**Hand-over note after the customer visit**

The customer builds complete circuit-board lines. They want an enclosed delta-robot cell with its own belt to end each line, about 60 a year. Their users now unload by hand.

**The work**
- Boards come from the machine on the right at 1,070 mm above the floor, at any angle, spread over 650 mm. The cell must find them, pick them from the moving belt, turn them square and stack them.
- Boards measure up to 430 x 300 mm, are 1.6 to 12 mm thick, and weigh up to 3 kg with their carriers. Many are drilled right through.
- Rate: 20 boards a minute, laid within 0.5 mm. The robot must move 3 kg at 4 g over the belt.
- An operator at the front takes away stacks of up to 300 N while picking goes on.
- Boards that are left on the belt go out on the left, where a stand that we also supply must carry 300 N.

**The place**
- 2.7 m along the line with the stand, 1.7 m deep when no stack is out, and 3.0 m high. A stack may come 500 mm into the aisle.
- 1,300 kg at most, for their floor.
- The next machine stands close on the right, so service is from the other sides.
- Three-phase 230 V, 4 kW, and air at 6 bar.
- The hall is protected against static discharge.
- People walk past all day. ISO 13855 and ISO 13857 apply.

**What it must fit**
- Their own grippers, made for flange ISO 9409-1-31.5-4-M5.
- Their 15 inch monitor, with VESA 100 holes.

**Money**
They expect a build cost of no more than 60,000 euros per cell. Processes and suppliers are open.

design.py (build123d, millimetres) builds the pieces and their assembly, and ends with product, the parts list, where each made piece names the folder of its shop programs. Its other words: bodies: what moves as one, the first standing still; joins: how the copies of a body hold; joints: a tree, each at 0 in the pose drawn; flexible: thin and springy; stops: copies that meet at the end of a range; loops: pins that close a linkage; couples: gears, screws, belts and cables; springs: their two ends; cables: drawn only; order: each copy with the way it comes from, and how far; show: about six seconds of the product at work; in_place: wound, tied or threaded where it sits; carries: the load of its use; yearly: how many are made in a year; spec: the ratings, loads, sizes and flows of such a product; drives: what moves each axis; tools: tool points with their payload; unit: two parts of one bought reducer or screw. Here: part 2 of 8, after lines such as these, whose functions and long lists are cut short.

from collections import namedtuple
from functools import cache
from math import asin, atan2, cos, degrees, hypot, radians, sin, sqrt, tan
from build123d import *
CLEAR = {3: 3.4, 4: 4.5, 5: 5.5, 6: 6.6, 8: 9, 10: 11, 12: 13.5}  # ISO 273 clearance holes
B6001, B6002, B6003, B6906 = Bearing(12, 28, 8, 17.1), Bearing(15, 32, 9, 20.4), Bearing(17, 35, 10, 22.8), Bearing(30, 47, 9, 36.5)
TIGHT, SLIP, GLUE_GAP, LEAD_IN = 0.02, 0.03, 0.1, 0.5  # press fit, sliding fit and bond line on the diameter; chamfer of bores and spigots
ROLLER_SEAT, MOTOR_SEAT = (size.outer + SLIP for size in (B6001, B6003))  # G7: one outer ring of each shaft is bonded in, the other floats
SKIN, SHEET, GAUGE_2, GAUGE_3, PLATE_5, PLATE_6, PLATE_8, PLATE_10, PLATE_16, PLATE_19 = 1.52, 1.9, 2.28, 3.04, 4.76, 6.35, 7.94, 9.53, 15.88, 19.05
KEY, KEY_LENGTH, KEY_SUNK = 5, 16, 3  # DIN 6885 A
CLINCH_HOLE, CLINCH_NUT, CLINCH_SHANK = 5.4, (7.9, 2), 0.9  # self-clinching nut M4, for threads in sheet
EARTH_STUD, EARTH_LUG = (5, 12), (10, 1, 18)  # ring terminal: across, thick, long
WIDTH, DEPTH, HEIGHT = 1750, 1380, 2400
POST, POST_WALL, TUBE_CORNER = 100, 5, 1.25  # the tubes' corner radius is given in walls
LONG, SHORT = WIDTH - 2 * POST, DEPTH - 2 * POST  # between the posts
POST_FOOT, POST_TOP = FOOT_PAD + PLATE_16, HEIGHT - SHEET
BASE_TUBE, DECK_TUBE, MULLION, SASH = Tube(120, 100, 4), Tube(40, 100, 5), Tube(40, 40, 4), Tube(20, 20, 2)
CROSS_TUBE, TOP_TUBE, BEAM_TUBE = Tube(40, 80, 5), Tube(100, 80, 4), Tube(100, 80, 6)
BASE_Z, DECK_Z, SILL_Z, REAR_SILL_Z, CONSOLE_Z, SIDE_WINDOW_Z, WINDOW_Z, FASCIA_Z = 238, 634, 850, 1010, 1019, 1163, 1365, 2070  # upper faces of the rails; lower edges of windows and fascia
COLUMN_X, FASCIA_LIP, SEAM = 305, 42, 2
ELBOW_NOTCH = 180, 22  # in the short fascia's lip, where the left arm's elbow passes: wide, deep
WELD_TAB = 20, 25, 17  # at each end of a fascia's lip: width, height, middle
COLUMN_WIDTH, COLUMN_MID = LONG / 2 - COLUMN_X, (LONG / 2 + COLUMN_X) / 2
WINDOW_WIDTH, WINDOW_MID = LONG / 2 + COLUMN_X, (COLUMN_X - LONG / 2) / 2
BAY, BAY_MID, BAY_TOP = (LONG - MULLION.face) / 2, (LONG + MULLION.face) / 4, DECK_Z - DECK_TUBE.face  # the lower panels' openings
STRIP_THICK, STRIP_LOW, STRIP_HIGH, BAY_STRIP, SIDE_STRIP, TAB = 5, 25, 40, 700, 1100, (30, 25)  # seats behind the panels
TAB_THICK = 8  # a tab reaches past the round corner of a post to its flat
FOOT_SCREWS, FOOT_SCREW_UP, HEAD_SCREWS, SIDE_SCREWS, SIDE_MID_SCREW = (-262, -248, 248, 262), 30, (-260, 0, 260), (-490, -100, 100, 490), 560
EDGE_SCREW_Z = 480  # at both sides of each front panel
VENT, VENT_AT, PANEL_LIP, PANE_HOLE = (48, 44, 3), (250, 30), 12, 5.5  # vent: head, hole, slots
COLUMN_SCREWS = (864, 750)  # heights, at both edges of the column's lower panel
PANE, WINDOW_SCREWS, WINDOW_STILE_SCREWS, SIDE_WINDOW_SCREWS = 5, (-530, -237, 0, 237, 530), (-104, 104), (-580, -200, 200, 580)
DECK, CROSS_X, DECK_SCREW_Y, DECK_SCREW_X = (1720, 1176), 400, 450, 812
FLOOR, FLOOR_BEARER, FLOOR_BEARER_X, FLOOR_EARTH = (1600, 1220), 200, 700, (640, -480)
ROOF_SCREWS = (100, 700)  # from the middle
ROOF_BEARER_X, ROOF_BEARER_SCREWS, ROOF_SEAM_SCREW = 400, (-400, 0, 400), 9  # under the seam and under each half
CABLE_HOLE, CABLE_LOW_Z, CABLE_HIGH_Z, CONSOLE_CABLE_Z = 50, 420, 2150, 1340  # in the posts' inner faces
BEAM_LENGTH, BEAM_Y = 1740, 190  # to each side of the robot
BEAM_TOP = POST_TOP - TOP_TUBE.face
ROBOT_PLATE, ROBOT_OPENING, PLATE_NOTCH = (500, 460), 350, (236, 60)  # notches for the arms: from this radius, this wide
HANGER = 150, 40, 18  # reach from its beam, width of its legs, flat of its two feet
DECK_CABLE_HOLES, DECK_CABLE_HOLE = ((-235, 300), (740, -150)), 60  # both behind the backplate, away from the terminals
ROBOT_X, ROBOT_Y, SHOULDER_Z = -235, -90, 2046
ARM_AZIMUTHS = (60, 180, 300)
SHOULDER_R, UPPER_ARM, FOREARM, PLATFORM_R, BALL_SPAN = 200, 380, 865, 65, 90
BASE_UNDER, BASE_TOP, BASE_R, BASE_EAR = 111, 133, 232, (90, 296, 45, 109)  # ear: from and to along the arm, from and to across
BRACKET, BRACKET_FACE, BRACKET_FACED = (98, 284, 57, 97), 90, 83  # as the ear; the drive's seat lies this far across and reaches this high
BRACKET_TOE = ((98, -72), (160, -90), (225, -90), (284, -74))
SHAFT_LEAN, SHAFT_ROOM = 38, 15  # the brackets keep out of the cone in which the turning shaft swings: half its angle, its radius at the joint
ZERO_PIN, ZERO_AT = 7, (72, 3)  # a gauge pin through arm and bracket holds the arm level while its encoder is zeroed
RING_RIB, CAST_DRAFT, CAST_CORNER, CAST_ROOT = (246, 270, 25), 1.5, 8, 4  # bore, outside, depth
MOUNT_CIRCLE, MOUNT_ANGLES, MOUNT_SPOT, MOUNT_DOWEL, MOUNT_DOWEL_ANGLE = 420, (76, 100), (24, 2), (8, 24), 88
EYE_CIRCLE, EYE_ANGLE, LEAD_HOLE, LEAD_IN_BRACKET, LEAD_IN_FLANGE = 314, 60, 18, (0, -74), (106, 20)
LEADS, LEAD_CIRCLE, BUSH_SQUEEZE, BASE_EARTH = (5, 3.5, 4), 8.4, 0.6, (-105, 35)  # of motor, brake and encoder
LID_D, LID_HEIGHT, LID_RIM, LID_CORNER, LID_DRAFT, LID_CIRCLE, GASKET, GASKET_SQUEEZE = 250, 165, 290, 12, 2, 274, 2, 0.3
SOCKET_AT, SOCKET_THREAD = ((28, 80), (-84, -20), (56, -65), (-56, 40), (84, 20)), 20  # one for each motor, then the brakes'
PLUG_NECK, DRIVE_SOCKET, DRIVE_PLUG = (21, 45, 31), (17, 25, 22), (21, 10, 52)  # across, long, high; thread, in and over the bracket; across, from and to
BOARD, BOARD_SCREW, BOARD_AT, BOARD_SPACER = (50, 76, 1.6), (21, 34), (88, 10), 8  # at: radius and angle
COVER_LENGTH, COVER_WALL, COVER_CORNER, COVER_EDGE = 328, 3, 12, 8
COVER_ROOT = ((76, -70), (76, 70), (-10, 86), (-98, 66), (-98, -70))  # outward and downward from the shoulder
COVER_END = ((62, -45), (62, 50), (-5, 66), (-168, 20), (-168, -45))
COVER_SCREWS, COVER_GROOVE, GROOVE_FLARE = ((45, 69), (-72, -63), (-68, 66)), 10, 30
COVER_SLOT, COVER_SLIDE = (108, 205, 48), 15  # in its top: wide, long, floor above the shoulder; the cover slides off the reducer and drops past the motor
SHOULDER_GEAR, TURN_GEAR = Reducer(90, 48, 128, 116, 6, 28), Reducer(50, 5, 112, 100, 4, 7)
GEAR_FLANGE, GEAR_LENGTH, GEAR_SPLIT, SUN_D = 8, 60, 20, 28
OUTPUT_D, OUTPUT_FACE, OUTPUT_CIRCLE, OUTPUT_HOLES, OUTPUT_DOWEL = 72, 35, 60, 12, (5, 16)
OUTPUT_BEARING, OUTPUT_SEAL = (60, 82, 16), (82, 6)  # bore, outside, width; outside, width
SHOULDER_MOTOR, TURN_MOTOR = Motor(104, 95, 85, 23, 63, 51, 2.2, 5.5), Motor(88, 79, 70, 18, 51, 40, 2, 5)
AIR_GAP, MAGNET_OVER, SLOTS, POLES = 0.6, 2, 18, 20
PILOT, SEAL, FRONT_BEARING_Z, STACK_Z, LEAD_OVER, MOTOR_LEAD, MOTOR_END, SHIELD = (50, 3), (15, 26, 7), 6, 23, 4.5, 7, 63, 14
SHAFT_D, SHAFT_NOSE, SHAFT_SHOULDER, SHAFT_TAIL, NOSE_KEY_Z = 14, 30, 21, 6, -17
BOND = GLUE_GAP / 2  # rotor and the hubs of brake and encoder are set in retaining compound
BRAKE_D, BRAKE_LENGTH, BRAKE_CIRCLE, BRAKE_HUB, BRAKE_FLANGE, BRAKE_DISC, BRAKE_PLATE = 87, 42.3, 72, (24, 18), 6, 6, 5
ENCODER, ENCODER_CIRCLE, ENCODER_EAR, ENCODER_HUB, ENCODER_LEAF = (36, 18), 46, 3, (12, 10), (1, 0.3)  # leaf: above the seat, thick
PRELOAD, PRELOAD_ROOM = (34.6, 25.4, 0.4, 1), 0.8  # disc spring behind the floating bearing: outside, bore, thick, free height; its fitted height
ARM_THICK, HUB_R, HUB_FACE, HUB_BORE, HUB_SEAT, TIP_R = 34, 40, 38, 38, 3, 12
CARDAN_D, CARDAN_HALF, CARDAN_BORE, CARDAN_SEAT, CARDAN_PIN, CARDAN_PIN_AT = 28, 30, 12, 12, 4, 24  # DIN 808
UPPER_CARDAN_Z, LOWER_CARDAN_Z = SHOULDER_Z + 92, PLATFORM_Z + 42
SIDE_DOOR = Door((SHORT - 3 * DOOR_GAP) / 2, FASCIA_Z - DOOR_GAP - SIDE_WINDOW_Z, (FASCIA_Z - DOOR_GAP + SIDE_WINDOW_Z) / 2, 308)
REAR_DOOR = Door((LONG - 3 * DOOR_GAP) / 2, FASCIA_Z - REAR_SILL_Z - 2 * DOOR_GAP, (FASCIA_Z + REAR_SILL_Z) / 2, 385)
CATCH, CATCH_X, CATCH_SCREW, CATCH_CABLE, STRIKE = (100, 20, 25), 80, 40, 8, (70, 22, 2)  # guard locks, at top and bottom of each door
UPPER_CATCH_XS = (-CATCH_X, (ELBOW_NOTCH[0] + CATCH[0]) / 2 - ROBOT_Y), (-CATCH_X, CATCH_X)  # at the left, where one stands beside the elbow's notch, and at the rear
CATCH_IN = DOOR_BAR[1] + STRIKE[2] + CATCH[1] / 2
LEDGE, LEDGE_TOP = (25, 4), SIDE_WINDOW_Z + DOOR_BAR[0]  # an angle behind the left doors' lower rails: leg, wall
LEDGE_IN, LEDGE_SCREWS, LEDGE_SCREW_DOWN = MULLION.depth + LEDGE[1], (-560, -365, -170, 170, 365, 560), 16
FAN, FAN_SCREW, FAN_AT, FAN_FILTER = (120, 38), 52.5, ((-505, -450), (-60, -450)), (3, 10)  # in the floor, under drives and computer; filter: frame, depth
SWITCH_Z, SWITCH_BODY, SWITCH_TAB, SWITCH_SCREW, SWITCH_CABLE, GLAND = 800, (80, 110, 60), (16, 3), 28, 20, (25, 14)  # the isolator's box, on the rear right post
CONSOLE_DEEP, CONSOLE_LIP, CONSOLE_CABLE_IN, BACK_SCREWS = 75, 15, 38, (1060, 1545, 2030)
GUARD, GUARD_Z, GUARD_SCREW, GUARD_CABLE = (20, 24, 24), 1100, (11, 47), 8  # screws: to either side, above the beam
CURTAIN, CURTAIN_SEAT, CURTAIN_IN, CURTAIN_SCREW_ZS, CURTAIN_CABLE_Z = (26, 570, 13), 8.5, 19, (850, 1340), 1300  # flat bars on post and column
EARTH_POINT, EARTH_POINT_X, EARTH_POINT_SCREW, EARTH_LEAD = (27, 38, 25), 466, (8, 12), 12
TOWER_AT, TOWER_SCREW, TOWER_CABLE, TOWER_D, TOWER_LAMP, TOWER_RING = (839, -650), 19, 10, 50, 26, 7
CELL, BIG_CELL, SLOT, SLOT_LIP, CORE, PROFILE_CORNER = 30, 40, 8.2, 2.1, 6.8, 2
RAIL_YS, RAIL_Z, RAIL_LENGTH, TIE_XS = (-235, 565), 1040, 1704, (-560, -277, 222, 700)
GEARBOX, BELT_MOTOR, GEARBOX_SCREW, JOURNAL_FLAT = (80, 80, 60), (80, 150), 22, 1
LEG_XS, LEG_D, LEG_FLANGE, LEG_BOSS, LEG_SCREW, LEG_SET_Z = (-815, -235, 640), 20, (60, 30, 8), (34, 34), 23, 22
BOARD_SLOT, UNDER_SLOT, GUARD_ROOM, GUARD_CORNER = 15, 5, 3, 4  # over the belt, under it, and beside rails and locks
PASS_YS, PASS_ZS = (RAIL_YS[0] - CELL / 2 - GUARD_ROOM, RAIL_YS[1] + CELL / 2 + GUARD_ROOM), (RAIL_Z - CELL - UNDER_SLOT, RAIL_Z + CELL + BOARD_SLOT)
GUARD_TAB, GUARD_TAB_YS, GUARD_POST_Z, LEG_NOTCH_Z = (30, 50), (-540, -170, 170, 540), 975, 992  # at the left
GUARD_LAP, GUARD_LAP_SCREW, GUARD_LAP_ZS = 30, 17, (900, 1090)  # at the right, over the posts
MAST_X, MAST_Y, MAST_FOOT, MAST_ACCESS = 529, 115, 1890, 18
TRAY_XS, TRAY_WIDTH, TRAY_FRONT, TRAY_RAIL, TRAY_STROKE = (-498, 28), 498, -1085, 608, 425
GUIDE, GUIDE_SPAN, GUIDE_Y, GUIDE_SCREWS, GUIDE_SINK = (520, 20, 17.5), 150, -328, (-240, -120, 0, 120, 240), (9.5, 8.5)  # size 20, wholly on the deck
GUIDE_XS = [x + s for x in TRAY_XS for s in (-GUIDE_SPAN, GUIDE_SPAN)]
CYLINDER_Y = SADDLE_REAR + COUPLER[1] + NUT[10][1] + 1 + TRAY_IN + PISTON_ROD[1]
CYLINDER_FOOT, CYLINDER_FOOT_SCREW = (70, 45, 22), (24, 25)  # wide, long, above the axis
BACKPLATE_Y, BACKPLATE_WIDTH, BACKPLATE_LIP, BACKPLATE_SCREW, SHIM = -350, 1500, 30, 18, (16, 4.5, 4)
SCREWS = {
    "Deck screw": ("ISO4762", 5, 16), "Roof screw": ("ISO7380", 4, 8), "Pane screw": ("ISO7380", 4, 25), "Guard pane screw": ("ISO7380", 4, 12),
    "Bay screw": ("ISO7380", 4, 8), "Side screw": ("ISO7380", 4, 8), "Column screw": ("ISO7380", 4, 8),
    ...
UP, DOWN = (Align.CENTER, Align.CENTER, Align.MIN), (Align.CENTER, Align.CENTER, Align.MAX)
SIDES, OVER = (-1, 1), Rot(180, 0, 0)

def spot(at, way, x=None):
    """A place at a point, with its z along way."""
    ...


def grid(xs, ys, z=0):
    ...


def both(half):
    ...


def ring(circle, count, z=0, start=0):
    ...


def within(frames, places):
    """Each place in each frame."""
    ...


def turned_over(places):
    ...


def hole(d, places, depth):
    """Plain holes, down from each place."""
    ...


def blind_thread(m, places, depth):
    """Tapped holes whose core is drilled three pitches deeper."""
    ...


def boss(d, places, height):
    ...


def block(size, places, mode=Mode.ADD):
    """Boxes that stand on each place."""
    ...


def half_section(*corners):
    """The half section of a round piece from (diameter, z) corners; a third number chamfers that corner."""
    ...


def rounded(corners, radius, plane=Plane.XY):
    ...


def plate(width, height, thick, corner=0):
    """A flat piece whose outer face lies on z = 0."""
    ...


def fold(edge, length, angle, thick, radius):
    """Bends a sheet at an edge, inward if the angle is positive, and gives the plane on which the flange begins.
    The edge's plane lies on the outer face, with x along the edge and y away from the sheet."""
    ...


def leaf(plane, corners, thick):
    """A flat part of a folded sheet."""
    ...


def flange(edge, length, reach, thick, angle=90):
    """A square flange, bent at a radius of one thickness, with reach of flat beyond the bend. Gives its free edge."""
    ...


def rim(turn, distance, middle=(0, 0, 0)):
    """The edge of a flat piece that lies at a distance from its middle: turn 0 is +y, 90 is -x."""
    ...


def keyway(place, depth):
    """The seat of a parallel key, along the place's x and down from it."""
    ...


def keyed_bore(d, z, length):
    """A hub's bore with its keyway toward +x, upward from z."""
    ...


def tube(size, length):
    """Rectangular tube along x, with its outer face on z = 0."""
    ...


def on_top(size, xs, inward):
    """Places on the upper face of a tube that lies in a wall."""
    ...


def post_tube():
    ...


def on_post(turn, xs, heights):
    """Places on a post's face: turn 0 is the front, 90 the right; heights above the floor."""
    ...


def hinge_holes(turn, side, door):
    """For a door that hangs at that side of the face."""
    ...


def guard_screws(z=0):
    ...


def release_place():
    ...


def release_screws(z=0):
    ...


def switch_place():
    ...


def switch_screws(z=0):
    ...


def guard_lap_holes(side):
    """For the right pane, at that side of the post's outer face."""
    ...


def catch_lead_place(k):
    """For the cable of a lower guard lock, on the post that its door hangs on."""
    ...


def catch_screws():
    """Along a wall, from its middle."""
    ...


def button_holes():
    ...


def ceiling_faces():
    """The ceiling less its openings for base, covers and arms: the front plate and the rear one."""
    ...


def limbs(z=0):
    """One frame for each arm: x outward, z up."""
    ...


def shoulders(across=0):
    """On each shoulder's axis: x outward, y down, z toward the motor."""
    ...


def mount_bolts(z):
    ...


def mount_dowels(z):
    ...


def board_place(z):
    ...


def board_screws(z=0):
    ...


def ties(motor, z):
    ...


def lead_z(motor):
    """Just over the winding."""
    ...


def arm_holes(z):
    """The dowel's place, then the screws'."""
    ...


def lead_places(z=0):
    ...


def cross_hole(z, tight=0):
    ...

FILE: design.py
def make_front_left_post():
    with BuildPart() as post:
        post_tube()
        hinge_holes(-90, -1, SIDE_DOOR)
        button_holes()
        hole(4, within(on_post(90, [0], [GUARD_Z]), guard_screws()), POST_WALL)
        hole(4, on_post(90, [CURTAIN_IN - POST / 2], CURTAIN_SCREW_ZS), POST_WALL)
        hole(GUARD_CABLE, on_post(90, [0], [GUARD_Z]) + on_post(90, [CURTAIN_IN - POST / 2], [CURTAIN_CABLE_Z]), POST_WALL)
        hole(CABLE_HOLE, on_post(180, [0], [CABLE_LOW_Z]), POST_WALL)
        hole(4, within(release_place(), release_screws()), POST_WALL)
        hole(GUARD_CABLE, release_place(), POST_WALL)
        hole(CATCH_CABLE, catch_lead_place(1), POST_WALL)
    return post.part


def make_front_right_post():
    with BuildPart() as post:
        post_tube()
        button_holes()
        hole(CABLE_HOLE, on_post(-90, [POST / 2 - CONSOLE_CABLE_IN], [CONSOLE_CABLE_Z]) + on_post(180, [0], [CABLE_LOW_Z]), POST_WALL)
        guard_lap_holes(1)
    return post.part


def make_rear_right_post():
    with BuildPart() as post:
        post_tube()
        hinge_holes(180, 1, REAR_DOOR)
        hole(4, within(switch_place(), switch_screws()), POST_WALL)
        hole(SWITCH_CABLE, switch_place(), POST_WALL)
        hole(CABLE_HOLE, on_post(0, [0], [CABLE_LOW_Z]) + on_post(-90, [0], [CABLE_HIGH_Z]), POST_WALL)
        guard_lap_holes(-1)
        hole(CATCH_CABLE, catch_lead_place(2), POST_WALL)
    return post.part


def make_rear_left_post():
    with BuildPart() as post:
        post_tube()
        hinge_holes(180, -1, REAR_DOOR)
        hinge_holes(-90, 1, SIDE_DOOR)
        hole(CABLE_HOLE, on_post(0, [0], [CABLE_LOW_Z]) + on_post(90, [0], [CABLE_HIGH_Z]), POST_WALL)
        hole(CATCH_CABLE, catch_lead_place(0) + catch_lead_place(3), POST_WALL)
    return post.part


@cache
def make_long_base_rail():
    with BuildPart() as rail:
        tube(BASE_TUBE, LONG)
    return rail.part


@cache
def make_short_base_rail():
    with BuildPart() as rail:
        tube(BASE_TUBE, SHORT)
    return rail.part


def make_floor():
    """Closes the electrical cabinet from below"""
    with BuildPart() as floor:
        plate(*FLOOR, SHEET)
        block((POST + 2 * SEAM, POST + 2 * SEAM, SHEET), grid(both((WIDTH - POST) / 2), both((DEPTH - POST) / 2), -SHEET), Mode.SUBTRACT)
        hole(EARTH_STUD[0], [Pos(*FLOOR_EARTH)], SHEET)
        hole(FAN[0] - 5, [Pos(*at) for at in FAN_AT], SHEET)
        hole(CLEAR[4], within([Pos(*at) for at in FAN_AT], fan_screws()), SHEET)
    return floor.part


@cache
def make_floor_bearer():
    """The backplate stands on two"""
    with BuildPart() as bearer:
        tube(MULLION, FLOOR_BEARER)
        hole(4, [Pos()], MULLION.wall)
    return bearer.part


def make_front_deck_rail():
    with BuildPart() as rail:
        tube(DECK_TUBE, LONG)
        hole(3, grid([EARTH_POINT_X + x for x in both(EARTH_POINT_SCREW[0])], [EARTH_POINT_SCREW[1]]), DECK_TUBE.wall)
        hole(EARTH_LEAD, [Pos(EARTH_POINT_X, 0)], DECK_TUBE.depth)
    return rail.part


def make_rear_deck_rail():
    with BuildPart() as rail:
        tube(DECK_TUBE, LONG)
    return rail.part


@cache
def make_side_deck_rail():
    with BuildPart() as rail:
        tube(CROSS_TUBE, SHORT)
        hole(5, on_top(CROSS_TUBE, both(DECK_SCREW_Y), WIDTH / 2 - SKIN - DECK_SCREW_X), CROSS_TUBE.wall)
        hole(4, grid(both(SIDE_MID_SCREW), [0]), CROSS_TUBE.wall)
    return rail.part


@cache
def make_cross_rail():
    """Under the deck"""
    with BuildPart() as rail:
        tube(CROSS_TUBE, SHORT)
        hole(5, on_top(CROSS_TUBE, both(DECK_SCREW_Y), CROSS_TUBE.depth / 2), CROSS_TUBE.wall)
        hole(4, [spot((BACKPLATE_Y + BACKPLATE_SCREW, -CROSS_TUBE.face / 2, -CROSS_TUBE.depth / 2), (0, -1, 0))], CROSS_TUBE.wall)
    return rail.part


@cache
def make_bay_mullion():
    with BuildPart() as mullion:
        tube(MULLION, BAY_TOP - BASE_Z)
    return mullion.part


def make_rear_mullion():
    with BuildPart() as mullion:
        tube(MULLION, REAR_SILL_Z - MULLION.face - DECK_Z)
    return mullion.part


def make_column_mullion():
    with BuildPart() as mullion:
        tube(MULLION, CONSOLE_Z - MULLION.face - DECK_Z)
        hole(4, on_top(MULLION, [CURTAIN_SCREW_ZS[0] - (CONSOLE_Z - MULLION.face + DECK_Z) / 2], CURTAIN_IN), MULLION.wall)
    return mullion.part


def make_column_rail():
    with BuildPart() as rail:
        tube(MULLION, COLUMN_WIDTH)
    return rail.part


@cache
def make_side_sill():
    with BuildPart() as sill:
        tube(MULLION, SHORT)
    return sill.part


def make_rear_sill():
    with BuildPart() as sill:
        tube(MULLION, LONG)
        hole(4, on_top(MULLION, catch_screws(), CATCH_IN - SKIN), MULLION.wall)
    return sill.part


def make_door_ledge():
    """Carries the left doors' lower locks and the top of the clear guard; origin: on its heel"""
    leg, wall = LEDGE
    with BuildPart() as ledge:
        with BuildSketch(Plane.YZ):
            Polygon((0, 0), (leg, 0), (leg, wall), (wall, wall), (wall, leg), (0, leg), align=None)
        extrude(amount=SHORT / 2, both=True)
        hole(4, grid(LEDGE_SCREWS, [LEDGE_SCREW_DOWN], wall), wall)
        hole(4, [spot((x, wall, LEDGE_IN - CATCH_IN), (0, 1, 0)) for x in catch_screws()], wall)
    return ledge.part


@cache
def make_guard_tab():
    """Laps the left sill's inner face"""
    with BuildPart() as tab:
        plate(*GUARD_TAB, STRIP_THICK)
        hole(4, [Pos(0, GUARD_TAB[1] / 4)], STRIP_THICK)
    return tab.part


@cache
def make_foot_strip():
    with BuildPart() as strip:
        plate(BAY_STRIP, STRIP_HIGH, STRIP_THICK)
        hole(4, grid(FOOT_SCREWS, [FOOT_SCREW_UP - STRIP_HIGH / 2]), STRIP_THICK)
    return strip.part


@cache
def make_head_strip():
    with BuildPart() as strip:
        plate(BAY_STRIP, STRIP_LOW, STRIP_THICK)
        hole(4, grid(HEAD_SCREWS, [0]), STRIP_THICK)
    return strip.part


@cache
def make_side_strip():
    with BuildPart() as strip:
        plate(SIDE_STRIP, STRIP_LOW, STRIP_THICK)
        hole(4, grid(SIDE_SCREWS, [0]), STRIP_THICK)
    return strip.part


@cache
def make_panel_tab():
    with BuildPart() as tab:
        plate(*TAB, TAB_THICK)
        hole(4, [Pos()], TAB_THICK)
    return tab.part


@cache
def make_window_rail():
    with BuildPart() as rail:
        tube(SASH, WINDOW_WIDTH)
        hole(4, grid(WINDOW_SCREWS, [0]), SASH.depth)  # tapped through both walls
    return rail.part


@cache
def make_window_stile():
    with BuildPart() as stile:
        tube(SASH, FASCIA_Z - WINDOW_Z - 2 * SASH.face)
        hole(4, grid(WINDOW_STILE_SCREWS, [0]), SASH.depth)
    return stile.part


@cache
def make_side_window_rail():
    with BuildPart() as rail:
        tube(SASH, SHORT)
        hole(4, grid(SIDE_WINDOW_SCREWS, [0]), SASH.depth)
    return rail.part


@cache
def make_side_window_stile():
    with BuildPart() as stile:
        tube(SASH, FASCIA_Z - SIDE_WINDOW_Z - 2 * SASH.face)
        hole(4, [Pos()], SASH.depth)
    return stile.part


@cache
def make_long_top_rail():
    with BuildPart() as rail:
        tube(TOP_TUBE, LONG)
        hole(4, on_top(TOP_TUBE, [s * x for s in SIDES for x in ROOF_SCREWS], TOP_TUBE.depth / 2), TOP_TUBE.wall)
    return rail.part


@cache
def make_short_top_rail():
    with BuildPart() as rail:
        tube(TOP_TUBE, SHORT)
        hole(4, on_top(TOP_TUBE, [0], TOP_TUBE.depth / 2), TOP_TUBE.wall)
    return rail.part


def roof_bearer(rows):
    with BuildPart() as bearer:
        tube(MULLION, DEPTH - 2 * (SHEET + TOP_TUBE.depth))
        hole(4, grid(ROOF_BEARER_SCREWS, rows), MULLION.wall)
    return bearer.part


def make_seam_bearer():
    """Both halves of the roof are screwed to it"""
    return roof_bearer(both(ROOF_SEAM_SCREW))


@cache
def make_roof_bearer():
    return roof_bearer([0])


@cache
def make_ceiling_hanger():
    """Reaches out from a beam's side, over the robot's drives, and down to the ceiling. Origin: on the ceiling, under the beam's face"""
    (reach, wide, foot), bend = HANGER, 2 * GAUGE_3
    under = BEAM_TOP - BEAM_TUBE.face + 2 * BEAM_TUBE.wall - FASCIA_Z - 2 * SHEET
    with BuildPart() as hanger:
        with BuildSketch() as outline:
            Polygon((bend, under), (reach - wide, under), (reach - wide, bend), (reach, bend), (reach, under + wide), (bend, under + wide), align=None)
            fillet([v for v in outline.vertices() if v.X > wide and v.Y > wide], wide / 2)
        extrude(amount=-GAUGE_3)
        flange(rim(180, -bend, (reach - wide / 2, 0)), wide, foot, GAUGE_3)
        flange(rim(90, -bend, (0, under + wide / 2)), wide, foot, GAUGE_3)
    return hanger.part


def make_front_beam():
    with BuildPart() as beam:
        tube(BEAM_TUBE, BEAM_LENGTH)
    return beam.part


def make_rear_beam():
    """Also carries the camera's mast, whose screw is reached through the upper wall."""
    inward = MAST_Y - ROBOT_Y - BEAM_Y + BEAM_TUBE.depth / 2
    with BuildPart() as beam:
        tube(BEAM_TUBE, BEAM_LENGTH)
        hole(CLEAR[8], on_top(BEAM_TUBE, [MAST_X], inward), BEAM_TUBE.face)
        hole(MAST_ACCESS, on_top(BEAM_TUBE, [MAST_X], inward), BEAM_TUBE.wall)
    return beam.part


def make_robot_plate():
    """Its underside, z = 0, takes the robot's flange"""
    with BuildPart() as mount:
        with BuildSketch():
            RectangleRounded(*ROBOT_PLATE, 20)
            Circle(ROBOT_OPENING / 2, mode=Mode.SUBTRACT)
            with Locations(*[Rot(0, 0, a) * Pos(PLATE_NOTCH[0] + PLATE_NOTCH[1], 0) for a in ARM_AZIMUTHS]):
                RectangleRounded(2 * PLATE_NOTCH[1], PLATE_NOTCH[1], 10, mode=Mode.SUBTRACT)
        extrude(amount=PLATE_19)
        hole(12, turned_over(mount_bolts(0)), PLATE_19)
        hole(MOUNT_DOWEL[0], turned_over(mount_dowels(0)), PLATE_19)
    return mount.part


def fascia(length, catches):
    """Origin: the middle of the lower outer edge."""
    with BuildPart() as sheet:
        leaf(Plane.XY, [(-length / 2, 2 * SHEET), (length / 2, 2 * SHEET), (length / 2, POST_TOP - FASCIA_Z), (-length / 2, POST_TOP - FASCIA_Z)], SHEET)
        half, reach = length / 2 - 2 * SHEET, FASCIA_LIP - 2 * SHEET
        lip = fold(rim(180, -2 * SHEET), 2 * half, 90, SHEET, SHEET)
        leaf(lip, [(-half, 0), (half, 0), (half, reach), (-half, reach)], SHEET)
        for s in SIDES:
            flange(Plane(lip.location * rim(90 * s, half, (0, WELD_TAB[2])).location), *WELD_TAB[:2], SHEET)
        hole(CLINCH_HOLE, [spot((x + s, 0, -CATCH_IN), (0, -1, 0)) for x in catches for s in both(CATCH_SCREW)], SHEET)
        hole(CATCH_CABLE, [spot((x, 0, -CATCH_IN), (0, -1, 0)) for x in catches], SHEET)
    return sheet.part


@cache
def make_long_fascia():
    return fascia(LONG, UPPER_CATCH_XS[1])


@cache
def make_short_fascia():
    plain = fascia(SHORT, UPPER_CATCH_XS[0])
    with BuildPart() as sheet:
        add(plain)
        block((ELBOW_NOTCH[0], 2 * SHEET, ELBOW_NOTCH[1]), [Pos(-ROBOT_Y, SHEET / 2, -FASCIA_LIP)], Mode.SUBTRACT)
    return sheet.part


def make_front_ceiling():
    with BuildPart() as ceiling:
        extrude(ceiling_faces()[0], amount=SHEET, dir=(0, 0, 1))
    return ceiling.part


def make_rear_ceiling():
    with BuildPart() as ceiling:
        extrude(ceiling_faces()[1], amount=SHEET, dir=(0, 0, 1))
    return ceiling.part


# ================================================================ deck, panels and panes
def deck_screws():
    return grid((*both(DECK_SCREW_X), *both(CROSS_X)), both(DECK_SCREW_Y))


def make_deck():
    with BuildPart() as deck:
        plate(*DECK, PLATE_10, 5)
        hole(CLEAR[5], deck_screws(), PLATE_10)
        hole(5, grid(GUIDE_XS, [GUIDE_Y + y for y in GUIDE_SCREWS]), PLATE_10)
        hole(6, within(leg_feet(), grid(both(LEG_SCREW), [0])), PLATE_10)
        hole(6, grid([x + s for x in TRAY_XS for s in both(CYLINDER_FOOT_SCREW[0])], [CYLINDER_Y + CYLINDER_FOOT_SCREW[1]]), PLATE_10)
        hole(DECK_CABLE_HOLE, [Pos(*at) for at in DECK_CABLE_HOLES], PLATE_10)
        hole(5, within(buffers(), buffer_screws()), PLATE_10)
    return deck.part


def bay_screws():
    """About the middle of a lower panel."""
    half = (BAY_TOP - BASE_Z) / 2
    return grid(FOOT_SCREWS, [FOOT_SCREW_UP - half]) + grid(HEAD_SCREWS, [half - STRIP_LOW / 2])


def edge_tabs():
    """About the middle of a front panel; each tab's y points to its tube."""
    return [Pos(s * (BAY - TAB[1]) / 2, EDGE_SCREW_Z - (BASE_Z + BAY_TOP) / 2) * Rot(0, 0, -90 * s) for s in SIDES]


def bay_sheet(tabs=()):
    """A lower panel with its side flanges and screw holes; the flanges end under the tabs."""
    width, height = BAY - 2 * SEAM - 4 * SKIN, BAY_TOP - BASE_Z - 2 * SEAM
    plate(width, height, SKIN)
    top = tabs[0].position.Y - TAB[0] / 2 - SEAM if tabs else height / 2
    for turn in (90, -90):
        flange(rim(turn, width / 2, (0, (top - height / 2) / 2)), top + height / 2, PANEL_LIP, SKIN)
    hole(CLEAR[4], [*bay_screws(), *tabs], SKIN)


@cache
def make_front_panel():
    with BuildPart() as panel:
        bay_sheet(edge_tabs())
        hole(VENT[1], [Pos(*VENT_AT)], SKIN)
    return panel.part


@cache
def make_vent_plug():
    """Keeps fingers out of the electrical cabinet; two barbs on its thin skirt hold it."""
    head, d, slot = VENT
    with BuildPart() as plug:
        revolve(half_section((0, 1.5), (head, 1.5, 0.7), (head, 0), (d - 0.2, 0), (d - 0.2, -10), (d - 2.2, -10), (d - 2.2, 0), (0, 0)), Axis.Z)
        for turn in (0, 180):
            barb = rounded([(d / 2 - 1, -SKIN), (d / 2 + 0.4, -SKIN), (d / 2 - 1, -SKIN - 6)], 0.05, Plane.YZ)
            extrude(Rot(0, 0, turn) * barb, amount=2.5, both=True)
        with BuildSketch():
            with GridLocations(0, 2 * slot, 1, 6):
                Rectangle(d, slot)
            Circle(d / 2 - slot, mode=Mode.INTERSECT)
        extrude(amount=1.5, mode=Mode.SUBTRACT)
    return plug.part


def side_screws():
    """Above the floor, on a side wall."""
    rows = grid(SIDE_SCREWS, [BASE_Z + STRIP_LOW / 2, SILL_Z - MULLION.face - STRIP_LOW / 2])
    return rows + grid(both(SIDE_MID_SCREW), [DECK_Z - PLATE_10 - CROSS_TUBE.face / 2])


@cache
def make_side_panel():
    """Origin: on the floor under its middle."""
    half, low, high = SHORT / 2 - SEAM, BASE_Z - BASE_TUBE.face, SILL_Z - MULLION.face - SEAM
    with BuildPart() as panel:
        leaf(Plane.XY, [(-half, low), (half, low), (half, high), (-half, high)], SKIN)
        hole(CLEAR[4], side_screws(), SKIN)
    return panel.part


def column_tabs():
    """About the middle of the column's lower panel; each tab's y points to its tube."""
    half_x, half_z = (COLUMN_WIDTH - MULLION.face - TAB[1]) / 2, (CONSOLE_Z - MULLION.face - DECK_Z - TAB[1]) / 2
    heights = [z - (CONSOLE_Z - MULLION.face + DECK_Z) / 2 for z in COLUMN_SCREWS]
    return [Pos(0, half_z), Pos(0, -half_z) * Rot(0, 0, 180), *[Pos(s * half_x, z) * Rot(0, 0, -90 * s) for s in SIDES for z in heights]]


def make_column_panel():
    with BuildPart() as panel:
        plate(COLUMN_WIDTH - MULLION.face - 2 * SEAM, CONSOLE_Z - MULLION.face - DECK_Z - 2 * SEAM, SKIN, 2)
        hole(CLEAR[4], column_tabs(), SKIN)
    return panel.part


def window_screws(z=0):
    return grid(WINDOW_SCREWS, both((FASCIA_Z - WINDOW_Z - SASH.face) / 2), z) + grid(both((WINDOW_WIDTH - SASH.face) / 2), WINDOW_STILE_SCREWS, z)


def make_front_pane():
    with BuildPart() as pane:
        plate(WINDOW_WIDTH, FASCIA_Z - WINDOW_Z, PANE, 3)
        hole(PANE_HOLE, window_screws(), PANE)
    return pane.part


def side_window_screws(z=0):
    return grid(SIDE_WINDOW_SCREWS, both((FASCIA_Z - SIDE_WINDOW_Z - SASH.face) / 2), z) + grid(both((SHORT - SASH.face) / 2), [0], z)


def make_side_pane():
    """Goes on down over the sill and closes the right wall round the belt's end"""
    middle, low = (FASCIA_Z + SIDE_WINDOW_Z) / 2, SILL_Z - MULLION.face - STRIP_LOW
    (front, rear), (under, over) = PASS_YS, PASS_ZS
    gearbox, gearbox_under = front - GEARBOX[2] - SCREWS["Gearbox screw"][1], RAIL_Z - GEARBOX[1] / 2 - GUARD_ROOM
    way_in = [(gearbox, gearbox_under), (front + 2 * GUARD_CORNER, gearbox_under), (front + 4 * GUARD_CORNER, under), (rear, under), (rear, over), (gearbox, over)]
    with BuildPart() as pane:
        with BuildSketch():
            with Locations((0, (FASCIA_Z + low) / 2 - middle)):
                RectangleRounded(SHORT + 2 * GUARD_LAP, FASCIA_Z - low, 3)
        extrude(amount=-PANE)
        extrude(Pos(0, -middle) * rounded(way_in, GUARD_CORNER), amount=PANE, dir=(0, 0, -1), mode=Mode.SUBTRACT)
        hole(PANE_HOLE, side_window_screws() + within([Pos(0, -middle)], right_guard_screws()), PANE)
    return pane.part


def right_guard_screws():
    """Above the floor: into the posts, and through the side panel's upper row."""
    return grid(both(SHORT / 2 + GUARD_LAP_SCREW), GUARD_LAP_ZS) + grid(SIDE_SCREWS, [SILL_Z - MULLION.face - STRIP_LOW / 2])

def post_tabs():
    """Above the floor, on the left wall; each tab's y points to its post."""
    return [Pos(s * (SHORT - TAB[1]) / 2, GUARD_POST_Z) * Rot(0, 0, -90 * s) for s in SIDES]


def left_guard_screws():
    return grid(LEDGE_SCREWS, [LEDGE_TOP - LEDGE_SCREW_DOWN]) + grid(GUARD_TAB_YS, [SILL_Z + GUARD_TAB[1] / 4]) + post_tabs()


def make_left_guard():
    """Closes the left wall from sill to doors and slides on over the belt's end. Origin: on the floor under its middle; x runs to the front"""
    half, low, high = SHORT / 2 - SEAM, SILL_Z + SEAM, LEDGE_TOP - LEDGE[1] - SEAM
    front, (under, over) = -PASS_YS[0], PASS_ZS
    leg, lock, lock_under = front - CELL - 2 * GUARD_ROOM, CATCH_X + CATCH[0] / 2 + GUARD_ROOM, LEDGE_TOP - LEDGE[1] - CATCH[2] - SCREWS["Catch screw"][1] - GUARD_ROOM
    outline = [(-half, low), (half, low), (half, high), (lock, high), (lock, lock_under), (-lock, lock_under), (-lock, high), (-half, high),
               (-half, over), (front, over), (front, LEG_NOTCH_Z), (leg, LEG_NOTCH_Z), (leg, under), (-half, under)]
    with BuildPart() as guard:
        extrude(rounded(outline, GUARD_CORNER), amount=PANE, dir=(0, 0, -1))
        hole(PANE_HOLE, left_guard_screws(), PANE)
    return guard.part


def roof_screws():
    """About the middle of the right half."""
    inset = SHEET + TOP_TUBE.depth / 2
    edges = grid([x - WIDTH / 4 for x in ROOF_SCREWS], both(DEPTH / 2 - inset)) + [Pos(WIDTH / 4 - inset, 0)]
    return edges + grid([x - WIDTH / 4 for x in (ROOF_SEAM_SCREW, ROOF_BEARER_X)], ROOF_BEARER_SCREWS)


def roof_sheet():
    with BuildPart() as roof:
        plate(WIDTH / 2, DEPTH, SHEET, TUBE_CORNER * POST_WALL)
        hole(CLEAR[4], roof_screws(), SHEET)
    return roof.part


def make_left_roof():
    return roof_sheet()


def make_right_roof():
    tower = Pos(TOWER_AT[0] - WIDTH / 4, TOWER_AT[1])
    with BuildPart() as roof:
        add(roof_sheet())
        hole(CLINCH_HOLE, within([tower], grid(both(TOWER_SCREW), [0])), SHEET)
        hole(TOWER_CABLE, [tower], SHEET)
    return roof.part


# ================================================================ robot: base
@cache
def base_casting(stock=0):
    """The base as cast; stock lies on the flange's top."""
    inner, outer, back, face = BRACKET
    with BuildPart() as bracket:
        with BuildSketch(Plane.XY.offset(BASE_UNDER)):
            with Locations(((inner + outer) / 2, (back + face) / 2)):
                RectangleRounded(outer - inner, face - back, CAST_CORNER)
        extrude(amount=BRACKET_TOE[1][1] - BASE_UNDER, taper=1)
        with BuildSketch(Plane.XZ):
            Polygon(*BRACKET_TOE, (outer, BASE_UNDER), (inner, BASE_UNDER), align=None)
        extrude(amount=-face, mode=Mode.INTERSECT)
        cone = [(2 * (SHAFT_ROOM + (UPPER_CARDAN_Z - SHOULDER_Z - z) * tan(radians(SHAFT_LEAN))), z) for z in (-BASE_UNDER, 0)]
        revolve(half_section((0, -BASE_UNDER), *cone, (0, 0)), Axis.Z, mode=Mode.SUBTRACT)
    high = BASE_TOP + stock - BASE_UNDER
    lean = high * tan(radians(CAST_DRAFT))
    with BuildPart() as casting:
        revolve(half_section((0, BASE_UNDER), (RING_RIB[0] - 2, BASE_UNDER), (RING_RIB[0], BASE_UNDER - RING_RIB[2]), (RING_RIB[1] - 2, BASE_UNDER - RING_RIB[2]),
                             (RING_RIB[1], BASE_UNDER), (2 * BASE_R, BASE_UNDER), (2 * (BASE_R + lean), BASE_UNDER + high), (0, BASE_UNDER + high)), Axis.Z)
        with BuildSketch(Plane.XY.offset(BASE_UNDER)):
            with Locations(*within(limbs(), [Pos(sum(BASE_EAR[:2]) / 2, sum(BASE_EAR[2:]) / 2)])):
                RectangleRounded(BASE_EAR[1] - BASE_EAR[0], BASE_EAR[3] - BASE_EAR[2], 2 * CAST_CORNER)
        extrude(amount=high, taper=-CAST_DRAFT)
        with Locations(*limbs()):
            add(bracket.part)
        within_rib, beyond_rib = casting.faces().filter_by(Plane.XY).filter_by_position(Axis.Z, BASE_UNDER - 1, BASE_UNDER + 1).sort_by(SortBy.AREA)
        fillet(list({*casting.edges(Select.NEW), *within_rib.edges(), *beyond_rib.inner_wires().edges()}), CAST_ROOT)
    return casting.part


@cache
def make_base():
    """Origin: on the robot's axis, level with the shoulders."""
    seats = shoulders(BRACKET_FACE)
    with BuildPart() as base:
        add(base_casting())
        block((2 * (SHOULDER_R - BRACKET[0]), 2 * SHOULDER_R, 10), within(seats, [Pos(0, SHOULDER_R - BRACKET_FACED)]), Mode.SUBTRACT)
        hole(SHOULDER_GEAR.nose, seats, BRACKET_FACE - BRACKET[2] + 1)
        with Locations(*seats):
            Cone(SHOULDER_GEAR.nose / 2, SHOULDER_GEAR.nose / 2 + LEAD_IN, LEAD_IN, align=DOWN, mode=Mode.SUBTRACT)
        blind_thread(6, within(seats, ring(SHOULDER_GEAR.circle, SHOULDER_GEAR.bolts)), 15)
        blind_thread(4, within(seats, [Pos(*at) for at in COVER_SCREWS]), 10)
        hole(LEAD_HOLE, within(seats, [Pos(*LEAD_IN_BRACKET)]), BRACKET_FACE - BRACKET[2] + 1)
        hole(ZERO_PIN, within(seats, [Pos(*ZERO_AT)]), BRACKET_FACE - BRACKET[2] + 1)
        thick = BASE_TOP - BASE_UNDER
        hole(TURN_GEAR.nose, [Pos(0, 0, BASE_TOP)], thick)
        hole(LEAD_HOLE, within(limbs(BASE_TOP), [Pos(*LEAD_IN_FLANGE)]), thick)
        hole(CLEAR[12], mount_bolts(BASE_TOP), thick)
        hole(MOUNT_SPOT[0], mount_bolts(BASE_UNDER + MOUNT_SPOT[1]), MOUNT_SPOT[1])
        hole(MOUNT_DOWEL[0], mount_dowels(BASE_TOP), MOUNT_DOWEL[1] / 2)
        hole(8, ring(EYE_CIRCLE, 3, BASE_TOP, ARM_AZIMUTHS[0] + EYE_ANGLE), thick)
        blind_thread(5, ring(TURN_GEAR.circle, TURN_GEAR.bolts, BASE_TOP), 14)
        blind_thread(5, [Pos(*BASE_EARTH, BASE_TOP)], 14)
        blind_thread(4, ring(LID_CIRCLE, 6, BASE_TOP), 11)
        blind_thread(3, within([board_place(BASE_TOP)], board_screws()), 8)
    return base.part


def make_eye_bolt():
    """DIN 580 M8"""
    with BuildPart() as bolt:
        revolve(half_section((0, -13), (8, -13, 0.8), (8, 0), (20, 0), (20, 2.7), (4.5, 6), (0, 6)), Axis.Z)
        with Locations(Pos(0, 0, 18) * Rot(0, 90, 0)):
            Torus(14, 4)
    return bolt.part


@cache
def make_lead_bush():
    """Seals and holds one drive's three leads in a hole of the base; it is slit, so that they can be changed"""
    length = BASE_TOP - BASE_UNDER
    with BuildPart() as bush:
        revolve(half_section((0, 0), (LEAD_HOLE + BUSH_SQUEEZE, 0), (LEAD_HOLE + BUSH_SQUEEZE, -length, 1), (0, -length)), Axis.Z)
        for d, place in zip(LEADS, lead_places()):
            hole(d, [place], length)
    return bush.part


def make_lid_gasket():
    with BuildPart() as gasket:
        Cylinder(LID_RIM / 2, GASKET, align=DOWN)
        Hole(LID_D / 2)
        hole(CLEAR[4], ring(LID_CIRCLE, 6), GASKET)
    return gasket.part


def lid_line(out):
    """The lid's section from its middle to its rim: the inside, or out from it by the metal's thickness."""
    top = LID_HEIGHT - SKIN + out
    corners = [(0, top), (LID_D / 2 + out - top * tan(radians(LID_DRAFT)), top), (LID_D / 2 + out - out * tan(radians(LID_DRAFT)), out), (LID_RIM / 2, out)]
    with BuildLine() as line:
        Polyline(*corners)
        fillet(line.vertices().sort_by_distance((*corners[1], 0))[0], LID_CORNER + out)
        fillet(line.vertices().sort_by_distance((*corners[2], 0))[0], 3 * SKIN - out)
    return line.wire()


def make_lid():
    with BuildSketch() as section:
        with BuildLine():
            add([lid_line(0), lid_line(SKIN)])
            Line((0, LID_HEIGHT - SKIN), (0, LID_HEIGHT))
            Line((LID_RIM / 2, 0), (LID_RIM / 2, SKIN))
        make_face()
    with BuildPart() as lid:
        revolve(Plane.XZ * section.sketch, Axis.Z)
        hole(CLEAR[4], ring(LID_CIRCLE, 6, SKIN), SKIN)
        hole(SOCKET_THREAD + 0.5, [Pos(*at, LID_HEIGHT) for at in SOCKET_AT], SKIN)
    return lid.part


@cache
def make_robot_socket():
    with BuildPart() as socket:
        revolve(half_section((0, -22), (17, -22), (17, -10), (SOCKET_THREAD, -10), (SOCKET_THREAD, 0), (27, 0), (27, 4, 0.5), (23, 4), (23, 18, 0.5), (0, 18)), Axis.Z)
    return socket.part


@cache
def make_robot_plug():
    """Angled M23 plug; its one cable leaves toward +y."""
    with BuildPart() as plug:
        revolve(half_section((23, 6), (27, 6), (27, 20), (24, 22), (24, 44, 3), (0, 44), (0, 18), (23, 18)), Axis.Z)
        boss(PLUG_NECK[0], [spot((0, 0, PLUG_NECK[2]), (0, 1, 0))], PLUG_NECK[1])
    return plug.part


@cache
def make_drive_socket():
    """Bonded into the bracket; a shoulder's motor, brake and encoder plug in here, under the cover."""
    d, inside, high = DRIVE_SOCKET
    with BuildPart() as socket:
        revolve(half_section((0, -inside), (LEAD_HOLE - GLUE_GAP, -inside, LEAD_IN), (LEAD_HOLE - GLUE_GAP, DRIVE_PLUG[1]), (d, DRIVE_PLUG[1]), (d, high, LEAD_IN), (0, high)), Axis.Z)
    return socket.part


@cache
def make_drive_plug():
    d, low, high = DRIVE_PLUG
    with BuildPart() as plug:
        revolve(half_section((DRIVE_SOCKET[0], low), (d, low, LEAD_IN), (d, high - 14), (d - 2, high - 12), (d - 2, high, 1), (0, high), (0, DRIVE_SOCKET[2]), (DRIVE_SOCKET[0], DRIVE_SOCKET[2])), Axis.Z)
    return plug.part


def make_brake_board():
    """Bare; its plugs, switching transistors and clamp diodes are placed by the board's own program."""
    with BuildPart() as board:
        Box(*BOARD, align=UP)
        hole(3.2, board_screws(BOARD[2]), BOARD[2])
    return board.part


def cover_groove(wall):
    """The groove in which a screw of the cover lies, open toward +x, or the ridge that it makes inside."""
    radius, mouth = COVER_GROOVE / 2 + wall, 2 * COVER_GROOVE
    apex = radius / sin(radians(GROOVE_FLARE))
    with BuildPart() as groove:
        with BuildSketch(Plane.XY.offset(COVER_WALL - wall)) as vee:
            Polygon((-apex, 0), *[(mouth, y) for y in both((apex + mouth) * tan(radians(GROOVE_FLARE)))], align=None)
            fillet(vee.vertices().sort_by(Axis.X)[0], radius)
        extrude(amount=COVER_LENGTH)
        if wall:
            chamfer(groove.edges().group_by(Axis.Z)[0], 0.7 * wall)
    return groove.part


def cover_body(wall, beyond=0):
    """The drive cover's outside, or the room in it; as moulded it is closed, and goes on beyond the root."""
    groove = cover_groove(wall)
    ends = [rounded(corners, COVER_CORNER) for corners in (COVER_ROOT, COVER_END)]
    ends = [offset(end, -wall) for end in ends] if wall else ends
    with BuildPart() as body:
        loft([ends[0], Pos(0, 0, COVER_LENGTH) * ends[1]], ruled=True)
        if wall:
            split(bisect_by=Plane.XY.offset(COVER_LENGTH - wall), keep=Keep.BOTTOM)
        fillet(body.edges().group_by(Axis.Z)[-1], COVER_EDGE - wall)
        if beyond:
            extrude(ends[0], amount=beyond, dir=(0, 0, -1))
        with Locations(*[Pos(x, y) * Rot(0, 0, 90 if y > 0 else -90) for x, y in COVER_SCREWS]):
            add(groove, mode=Mode.SUBTRACT)
    return body.part


@cache
def make_drive_cover():
    outside, room = cover_body(0), cover_body(COVER_WALL)
    with BuildPart() as cover:
        add(outside)
        add(room, mode=Mode.SUBTRACT)
        hole(CLEAR[4], [Pos(*at, COVER_WALL) for at in COVER_SCREWS], COVER_WALL)
        with BuildSketch(Plane.XZ.offset(COVER_SLOT[2])):
            RectangleRounded(COVER_SLOT[0], 2 * COVER_SLOT[1], COVER_CORNER)
        extrude(amount=COVER_SLOT[2], mode=Mode.SUBTRACT)
    return cover.part


# ================================================================ robot: reducers; z = 0 is the seat on the base
def reducer_case(gear, motor, bore):
    """bore: the corners of the room for the output, from the inside to the nose."""
    with BuildPart() as case:
        revolve(half_section((gear.nose - 0.04, -gear.reach, LEAD_IN), (gear.nose - 0.04, 0), (gear.flange, 0), (gear.flange, GEAR_FLANGE), (motor.case, GEAR_FLANGE),
                             (motor.case, GEAR_LENGTH), (PILOT[0], GEAR_LENGTH, LEAD_IN), (PILOT[0], GEAR_LENGTH - PILOT[1] - 0.5),
                             (SUN_D + 0.1, GEAR_LENGTH - PILOT[1] - 0.5), (SUN_D + 0.1, GEAR_SPLIT), *bore), Axis.Z)
        hole(CLEAR[6 if gear is SHOULDER_GEAR else 5], ring(gear.circle, gear.bolts, GEAR_FLANGE), GEAR_FLANGE)
        blind_thread(4, ties(motor, GEAR_LENGTH), 10)
    return case.part


@cache
def make_reducer_case():
    inner = -SHOULDER_GEAR.reach + OUTPUT_SEAL[1] + OUTPUT_BEARING[2]
    return reducer_case(SHOULDER_GEAR, SHOULDER_MOTOR, [(OUTPUT_D + 1, GEAR_SPLIT), (OUTPUT_D + 1, inner), (OUTPUT_BEARING[1], inner), (OUTPUT_BEARING[1], -SHOULDER_GEAR.reach)])


@cache
def make_reducer_output():
    """The planet carrier with its flange."""
    face, race = OUTPUT_FACE - BRACKET_FACE, -SHOULDER_GEAR.reach + OUTPUT_SEAL[1]
    dowel, screws = turned_over(arm_holes(face)[0]), turned_over(arm_holes(face)[1])
    with BuildPart() as output:
        revolve(half_section((HUB_BORE - 6, face), (OUTPUT_D, face, LEAD_IN), (OUTPUT_D, race), (OUTPUT_BEARING[0] - 0.06, race), (OUTPUT_BEARING[0] - 0.06, race + OUTPUT_BEARING[2] + 0.1),
                             (OUTPUT_D, race + OUTPUT_BEARING[2] + 0.1), (OUTPUT_D, GEAR_SPLIT - 0.5), (0, GEAR_SPLIT - 0.5), (0, face + 6), (HUB_BORE - 6, face + 6)), Axis.Z)
        blind_thread(5, screws, 9.5)
        hole(OUTPUT_DOWEL[0], dowel, OUTPUT_DOWEL[1] / 2)
    return output.part


@cache
def make_reducer_sun():
    length = GEAR_LENGTH - PILOT[1] - 2.5 - GEAR_SPLIT
    with BuildPart() as sun:
        boss(SUN_D, [Pos(0, 0, GEAR_SPLIT)], length)
        keyed_bore(SHAFT_D, GEAR_LENGTH - SHAFT_NOSE - 1, length)
    return sun.part


def make_turn_reducer_case():
    return reducer_case(TURN_GEAR, TURN_MOTOR, [(40.1, GEAR_SPLIT), (40.1, 0), (20.06, 0), (20.06, -TURN_GEAR.reach)])


def make_turn_reducer_output():
    end = UPPER_CARDAN_Z + CARDAN_HALF - SHOULDER_Z - BASE_TOP
    with BuildPart() as output:
        revolve(half_section((0, end - CARDAN_SEAT + 0.5), (CARDAN_BORE - 0.02, end - CARDAN_SEAT + 0.5, LEAD_IN), (CARDAN_BORE - 0.02, end), (20, end), (20, 0.1), (40, 0.1),
                             (40, GEAR_SPLIT - 0.5), (0, GEAR_SPLIT - 0.5)), Axis.Z)
        cross_hole(end - CARDAN_HALF + CARDAN_PIN_AT)
    return output.part


# ================================================================ robot: motors; z = 0 is the seat on the reducer
@cache
def make_motor_housing(motor):
    seal_floor, bearing_top = SEAL[2] - PILOT[1], FRONT_BEARING_Z + B6003.width
    room, seat = motor.stator - 2 * motor.rim + 2, motor.stator + GLUE_GAP
    with BuildPart() as housing:
        revolve(half_section((SEAL[1], -PILOT[1], LEAD_IN), (PILOT[0] - 0.04, -PILOT[1], LEAD_IN), (PILOT[0] - 0.04, 0), (motor.case, 0, LEAD_IN), (motor.case, MOTOR_END, LEAD_IN),
                             (seat, MOTOR_END, LEAD_IN), (seat, STACK_Z), (room, STACK_Z), (room, bearing_top), (MOTOR_SEAT, bearing_top, LEAD_IN), (MOTOR_SEAT, FRONT_BEARING_Z),
                             (B6003.split + 2, FRONT_BEARING_Z), (B6003.split + 2, seal_floor), (SEAL[1], seal_floor)), Axis.Z)
        hole(CLEAR[4], ties(motor, MOTOR_END), MOTOR_END)
        hole(MOTOR_LEAD, [spot((-motor.case / 2, 0, lead_z(motor)), (-1, 0, 0))], motor.case / 4)
    return housing.part


@cache
def make_motor_shield(motor):
    """Origin: its seat on the housing. The shoulders' carry a brake, the other the encoder."""
    with BuildPart() as shield:
        revolve(half_section((MOTOR_SEAT, -PILOT[1], LEAD_IN), (motor.stator + 0.06, -PILOT[1], LEAD_IN), (motor.stator + 0.06, 0), (motor.case, 0, LEAD_IN), (motor.case, SHIELD, LEAD_IN),
                             (B6003.split + 2, SHIELD), (B6003.split + 2, B6003.width + PRELOAD_ROOM), (MOTOR_SEAT, B6003.width + PRELOAD_ROOM)), Axis.Z)
        hole(CLEAR[4], ties(motor, SHIELD), SHIELD)
        if motor is SHOULDER_MOTOR:
            hole(4, ring(BRAKE_CIRCLE, 3, SHIELD), SHIELD + PILOT[1])
        else:
            blind_thread(3, ring(ENCODER_CIRCLE, 2, SHIELD), 6)
    return shield.part


def encoder_z(motor):
    return MOTOR_END + SHIELD + (BRAKE_LENGTH + GAUGE_3 if motor is SHOULDER_MOTOR else 0)


@cache
def make_motor_shaft(motor):
    seat, drum, rear = B6003.bore + 0.01, motor.bore - BOND, MOTOR_END + B6003.width
    low, high, tail = STACK_Z - MAGNET_OVER, STACK_Z + motor.stack + MAGNET_OVER, encoder_z(motor) + ENCODER_HUB[1] + 2
    with BuildPart() as shaft:
        revolve(half_section((0, -SHAFT_NOSE), (SHAFT_D - 0.02, -SHAFT_NOSE, LEAD_IN), (SHAFT_D - 0.02, -PILOT[1] - 2), (SEAL[0], -PILOT[1] - 1), (SEAL[0], FRONT_BEARING_Z - 1),
                             (seat, FRONT_BEARING_Z - 1, LEAD_IN), (seat, FRONT_BEARING_Z + B6003.width), (SHAFT_SHOULDER, FRONT_BEARING_Z + B6003.width), (SHAFT_SHOULDER, low - 3),
                             (drum + 4, low - 3), (drum + 4, low), (drum, low), (drum, high, LEAD_IN), (SHAFT_SHOULDER, high), (SHAFT_SHOULDER, MOTOR_END),
                             (seat, MOTOR_END), (seat, rear + 1, LEAD_IN), (SHAFT_D - BOND, rear + 1), (SHAFT_D - BOND, encoder_z(motor), LEAD_IN),
                             (SHAFT_TAIL - BOND, encoder_z(motor)), (SHAFT_TAIL - BOND, tail, LEAD_IN), (0, tail)), Axis.Z)
        for z in key_heights(motor):
            keyway(spot((SHAFT_D / 2 + 0.1, 0, z), (1, 0, 0), (0, 0, 1)), KEY_SUNK + 0.1)
    return shaft.part


def key_heights(motor):
    return (NOSE_KEY_Z, MOTOR_END + SHIELD + BRAKE_FLANGE + BRAKE_HUB[1] / 2)[:2 if motor is SHOULDER_MOTOR else 1]


@cache
def make_stator(motor):
    with BuildPart() as stack:
        Cylinder(motor.stator / 2, motor.stack, align=UP)
        Hole(motor.gap / 2)
        block((2.4, 1.2, motor.stack), ring(motor.gap, SLOTS), Mode.SUBTRACT)
    return stack.part


@cache
def make_winding(motor):
    """One of the two heads."""
    outer, inner = motor.stator - 2 * motor.rim, motor.gap + 2.6
    with BuildPart() as head:
        revolve(half_section((inner, 0), (outer, 0), (outer, motor.coil, 1.5), (inner, motor.coil, 1.5)), Axis.Z)
    return head.part


@cache
def make_rotor(motor):
    outer, length = motor.gap - 2 * AIR_GAP, motor.stack + 2 * MAGNET_OVER
    with BuildPart() as rotor:
        Cylinder(outer / 2, length, align=UP)
        Hole(motor.bore / 2)
        block((5, 0.5, length), ring(outer, POLES), Mode.SUBTRACT)
    return rotor.part


@cache
def make_preload_spring():
    """Drawn free; the shield flattens it against the rear bearing's outer ring."""
    outer, bore, thick, high = PRELOAD
    with BuildPart() as spring:
        revolve(half_section((outer, 0), (outer, thick), (bore, high), (bore, high - thick)), Axis.Z)
    return spring.part


@cache
def make_shaft_seal():
    shaft, outer, width = SEAL
    with BuildPart() as seal:
        revolve(half_section((shaft + 3, 0), (outer, 0, 0.4), (outer, width), (outer - 3, width), (outer - 3, 2), (shaft + 4.5, 2), (shaft + 4.5, width - 0.5),
                             (shaft + 3, width - 0.5), (shaft, width - 2), (shaft + 3, 2)), Axis.Z)
    return seal.part


@cache
def make_brake_body():
    """Flange, sleeves and coil body."""
    coil = BRAKE_FLANGE + BRAKE_DISC + BRAKE_PLATE + 0.2
    with BuildPart() as body:
        Cylinder(BRAKE_D / 2, BRAKE_FLANGE, align=UP)
        boss(8, ring(BRAKE_CIRCLE, 3), coil)
        revolve(half_section((0, coil), (BRAKE_D, coil), (BRAKE_D, BRAKE_LENGTH, 0.9), (0, BRAKE_LENGTH)), Axis.Z)
        Hole(BRAKE_HUB[0] / 2 + 0.5)
        hole(4.3, ring(BRAKE_CIRCLE, 3, BRAKE_LENGTH), BRAKE_LENGTH)
    return body.part


@cache
def make_brake_armature():
    with BuildPart() as armature:
        boss(BRAKE_D - 1, [Pos(0, 0, BRAKE_FLANGE + BRAKE_DISC)], BRAKE_PLATE)
        Hole(BRAKE_HUB[0] / 2 + 0.5)
        hole(8.4, ring(BRAKE_CIRCLE, 3, BRAKE_LENGTH), BRAKE_LENGTH)
    return armature.part


@cache
def make_brake_disc():
    with BuildPart() as disc:
        boss(BRAKE_CIRCLE - 10, [Pos(0, 0, BRAKE_FLANGE)], BRAKE_DISC)
        boss(BRAKE_HUB[0], [Pos(0, 0, BRAKE_FLANGE)], BRAKE_HUB[1])
        keyed_bore(SHAFT_D, BRAKE_FLANGE, BRAKE_HUB[1])
    return disc.part
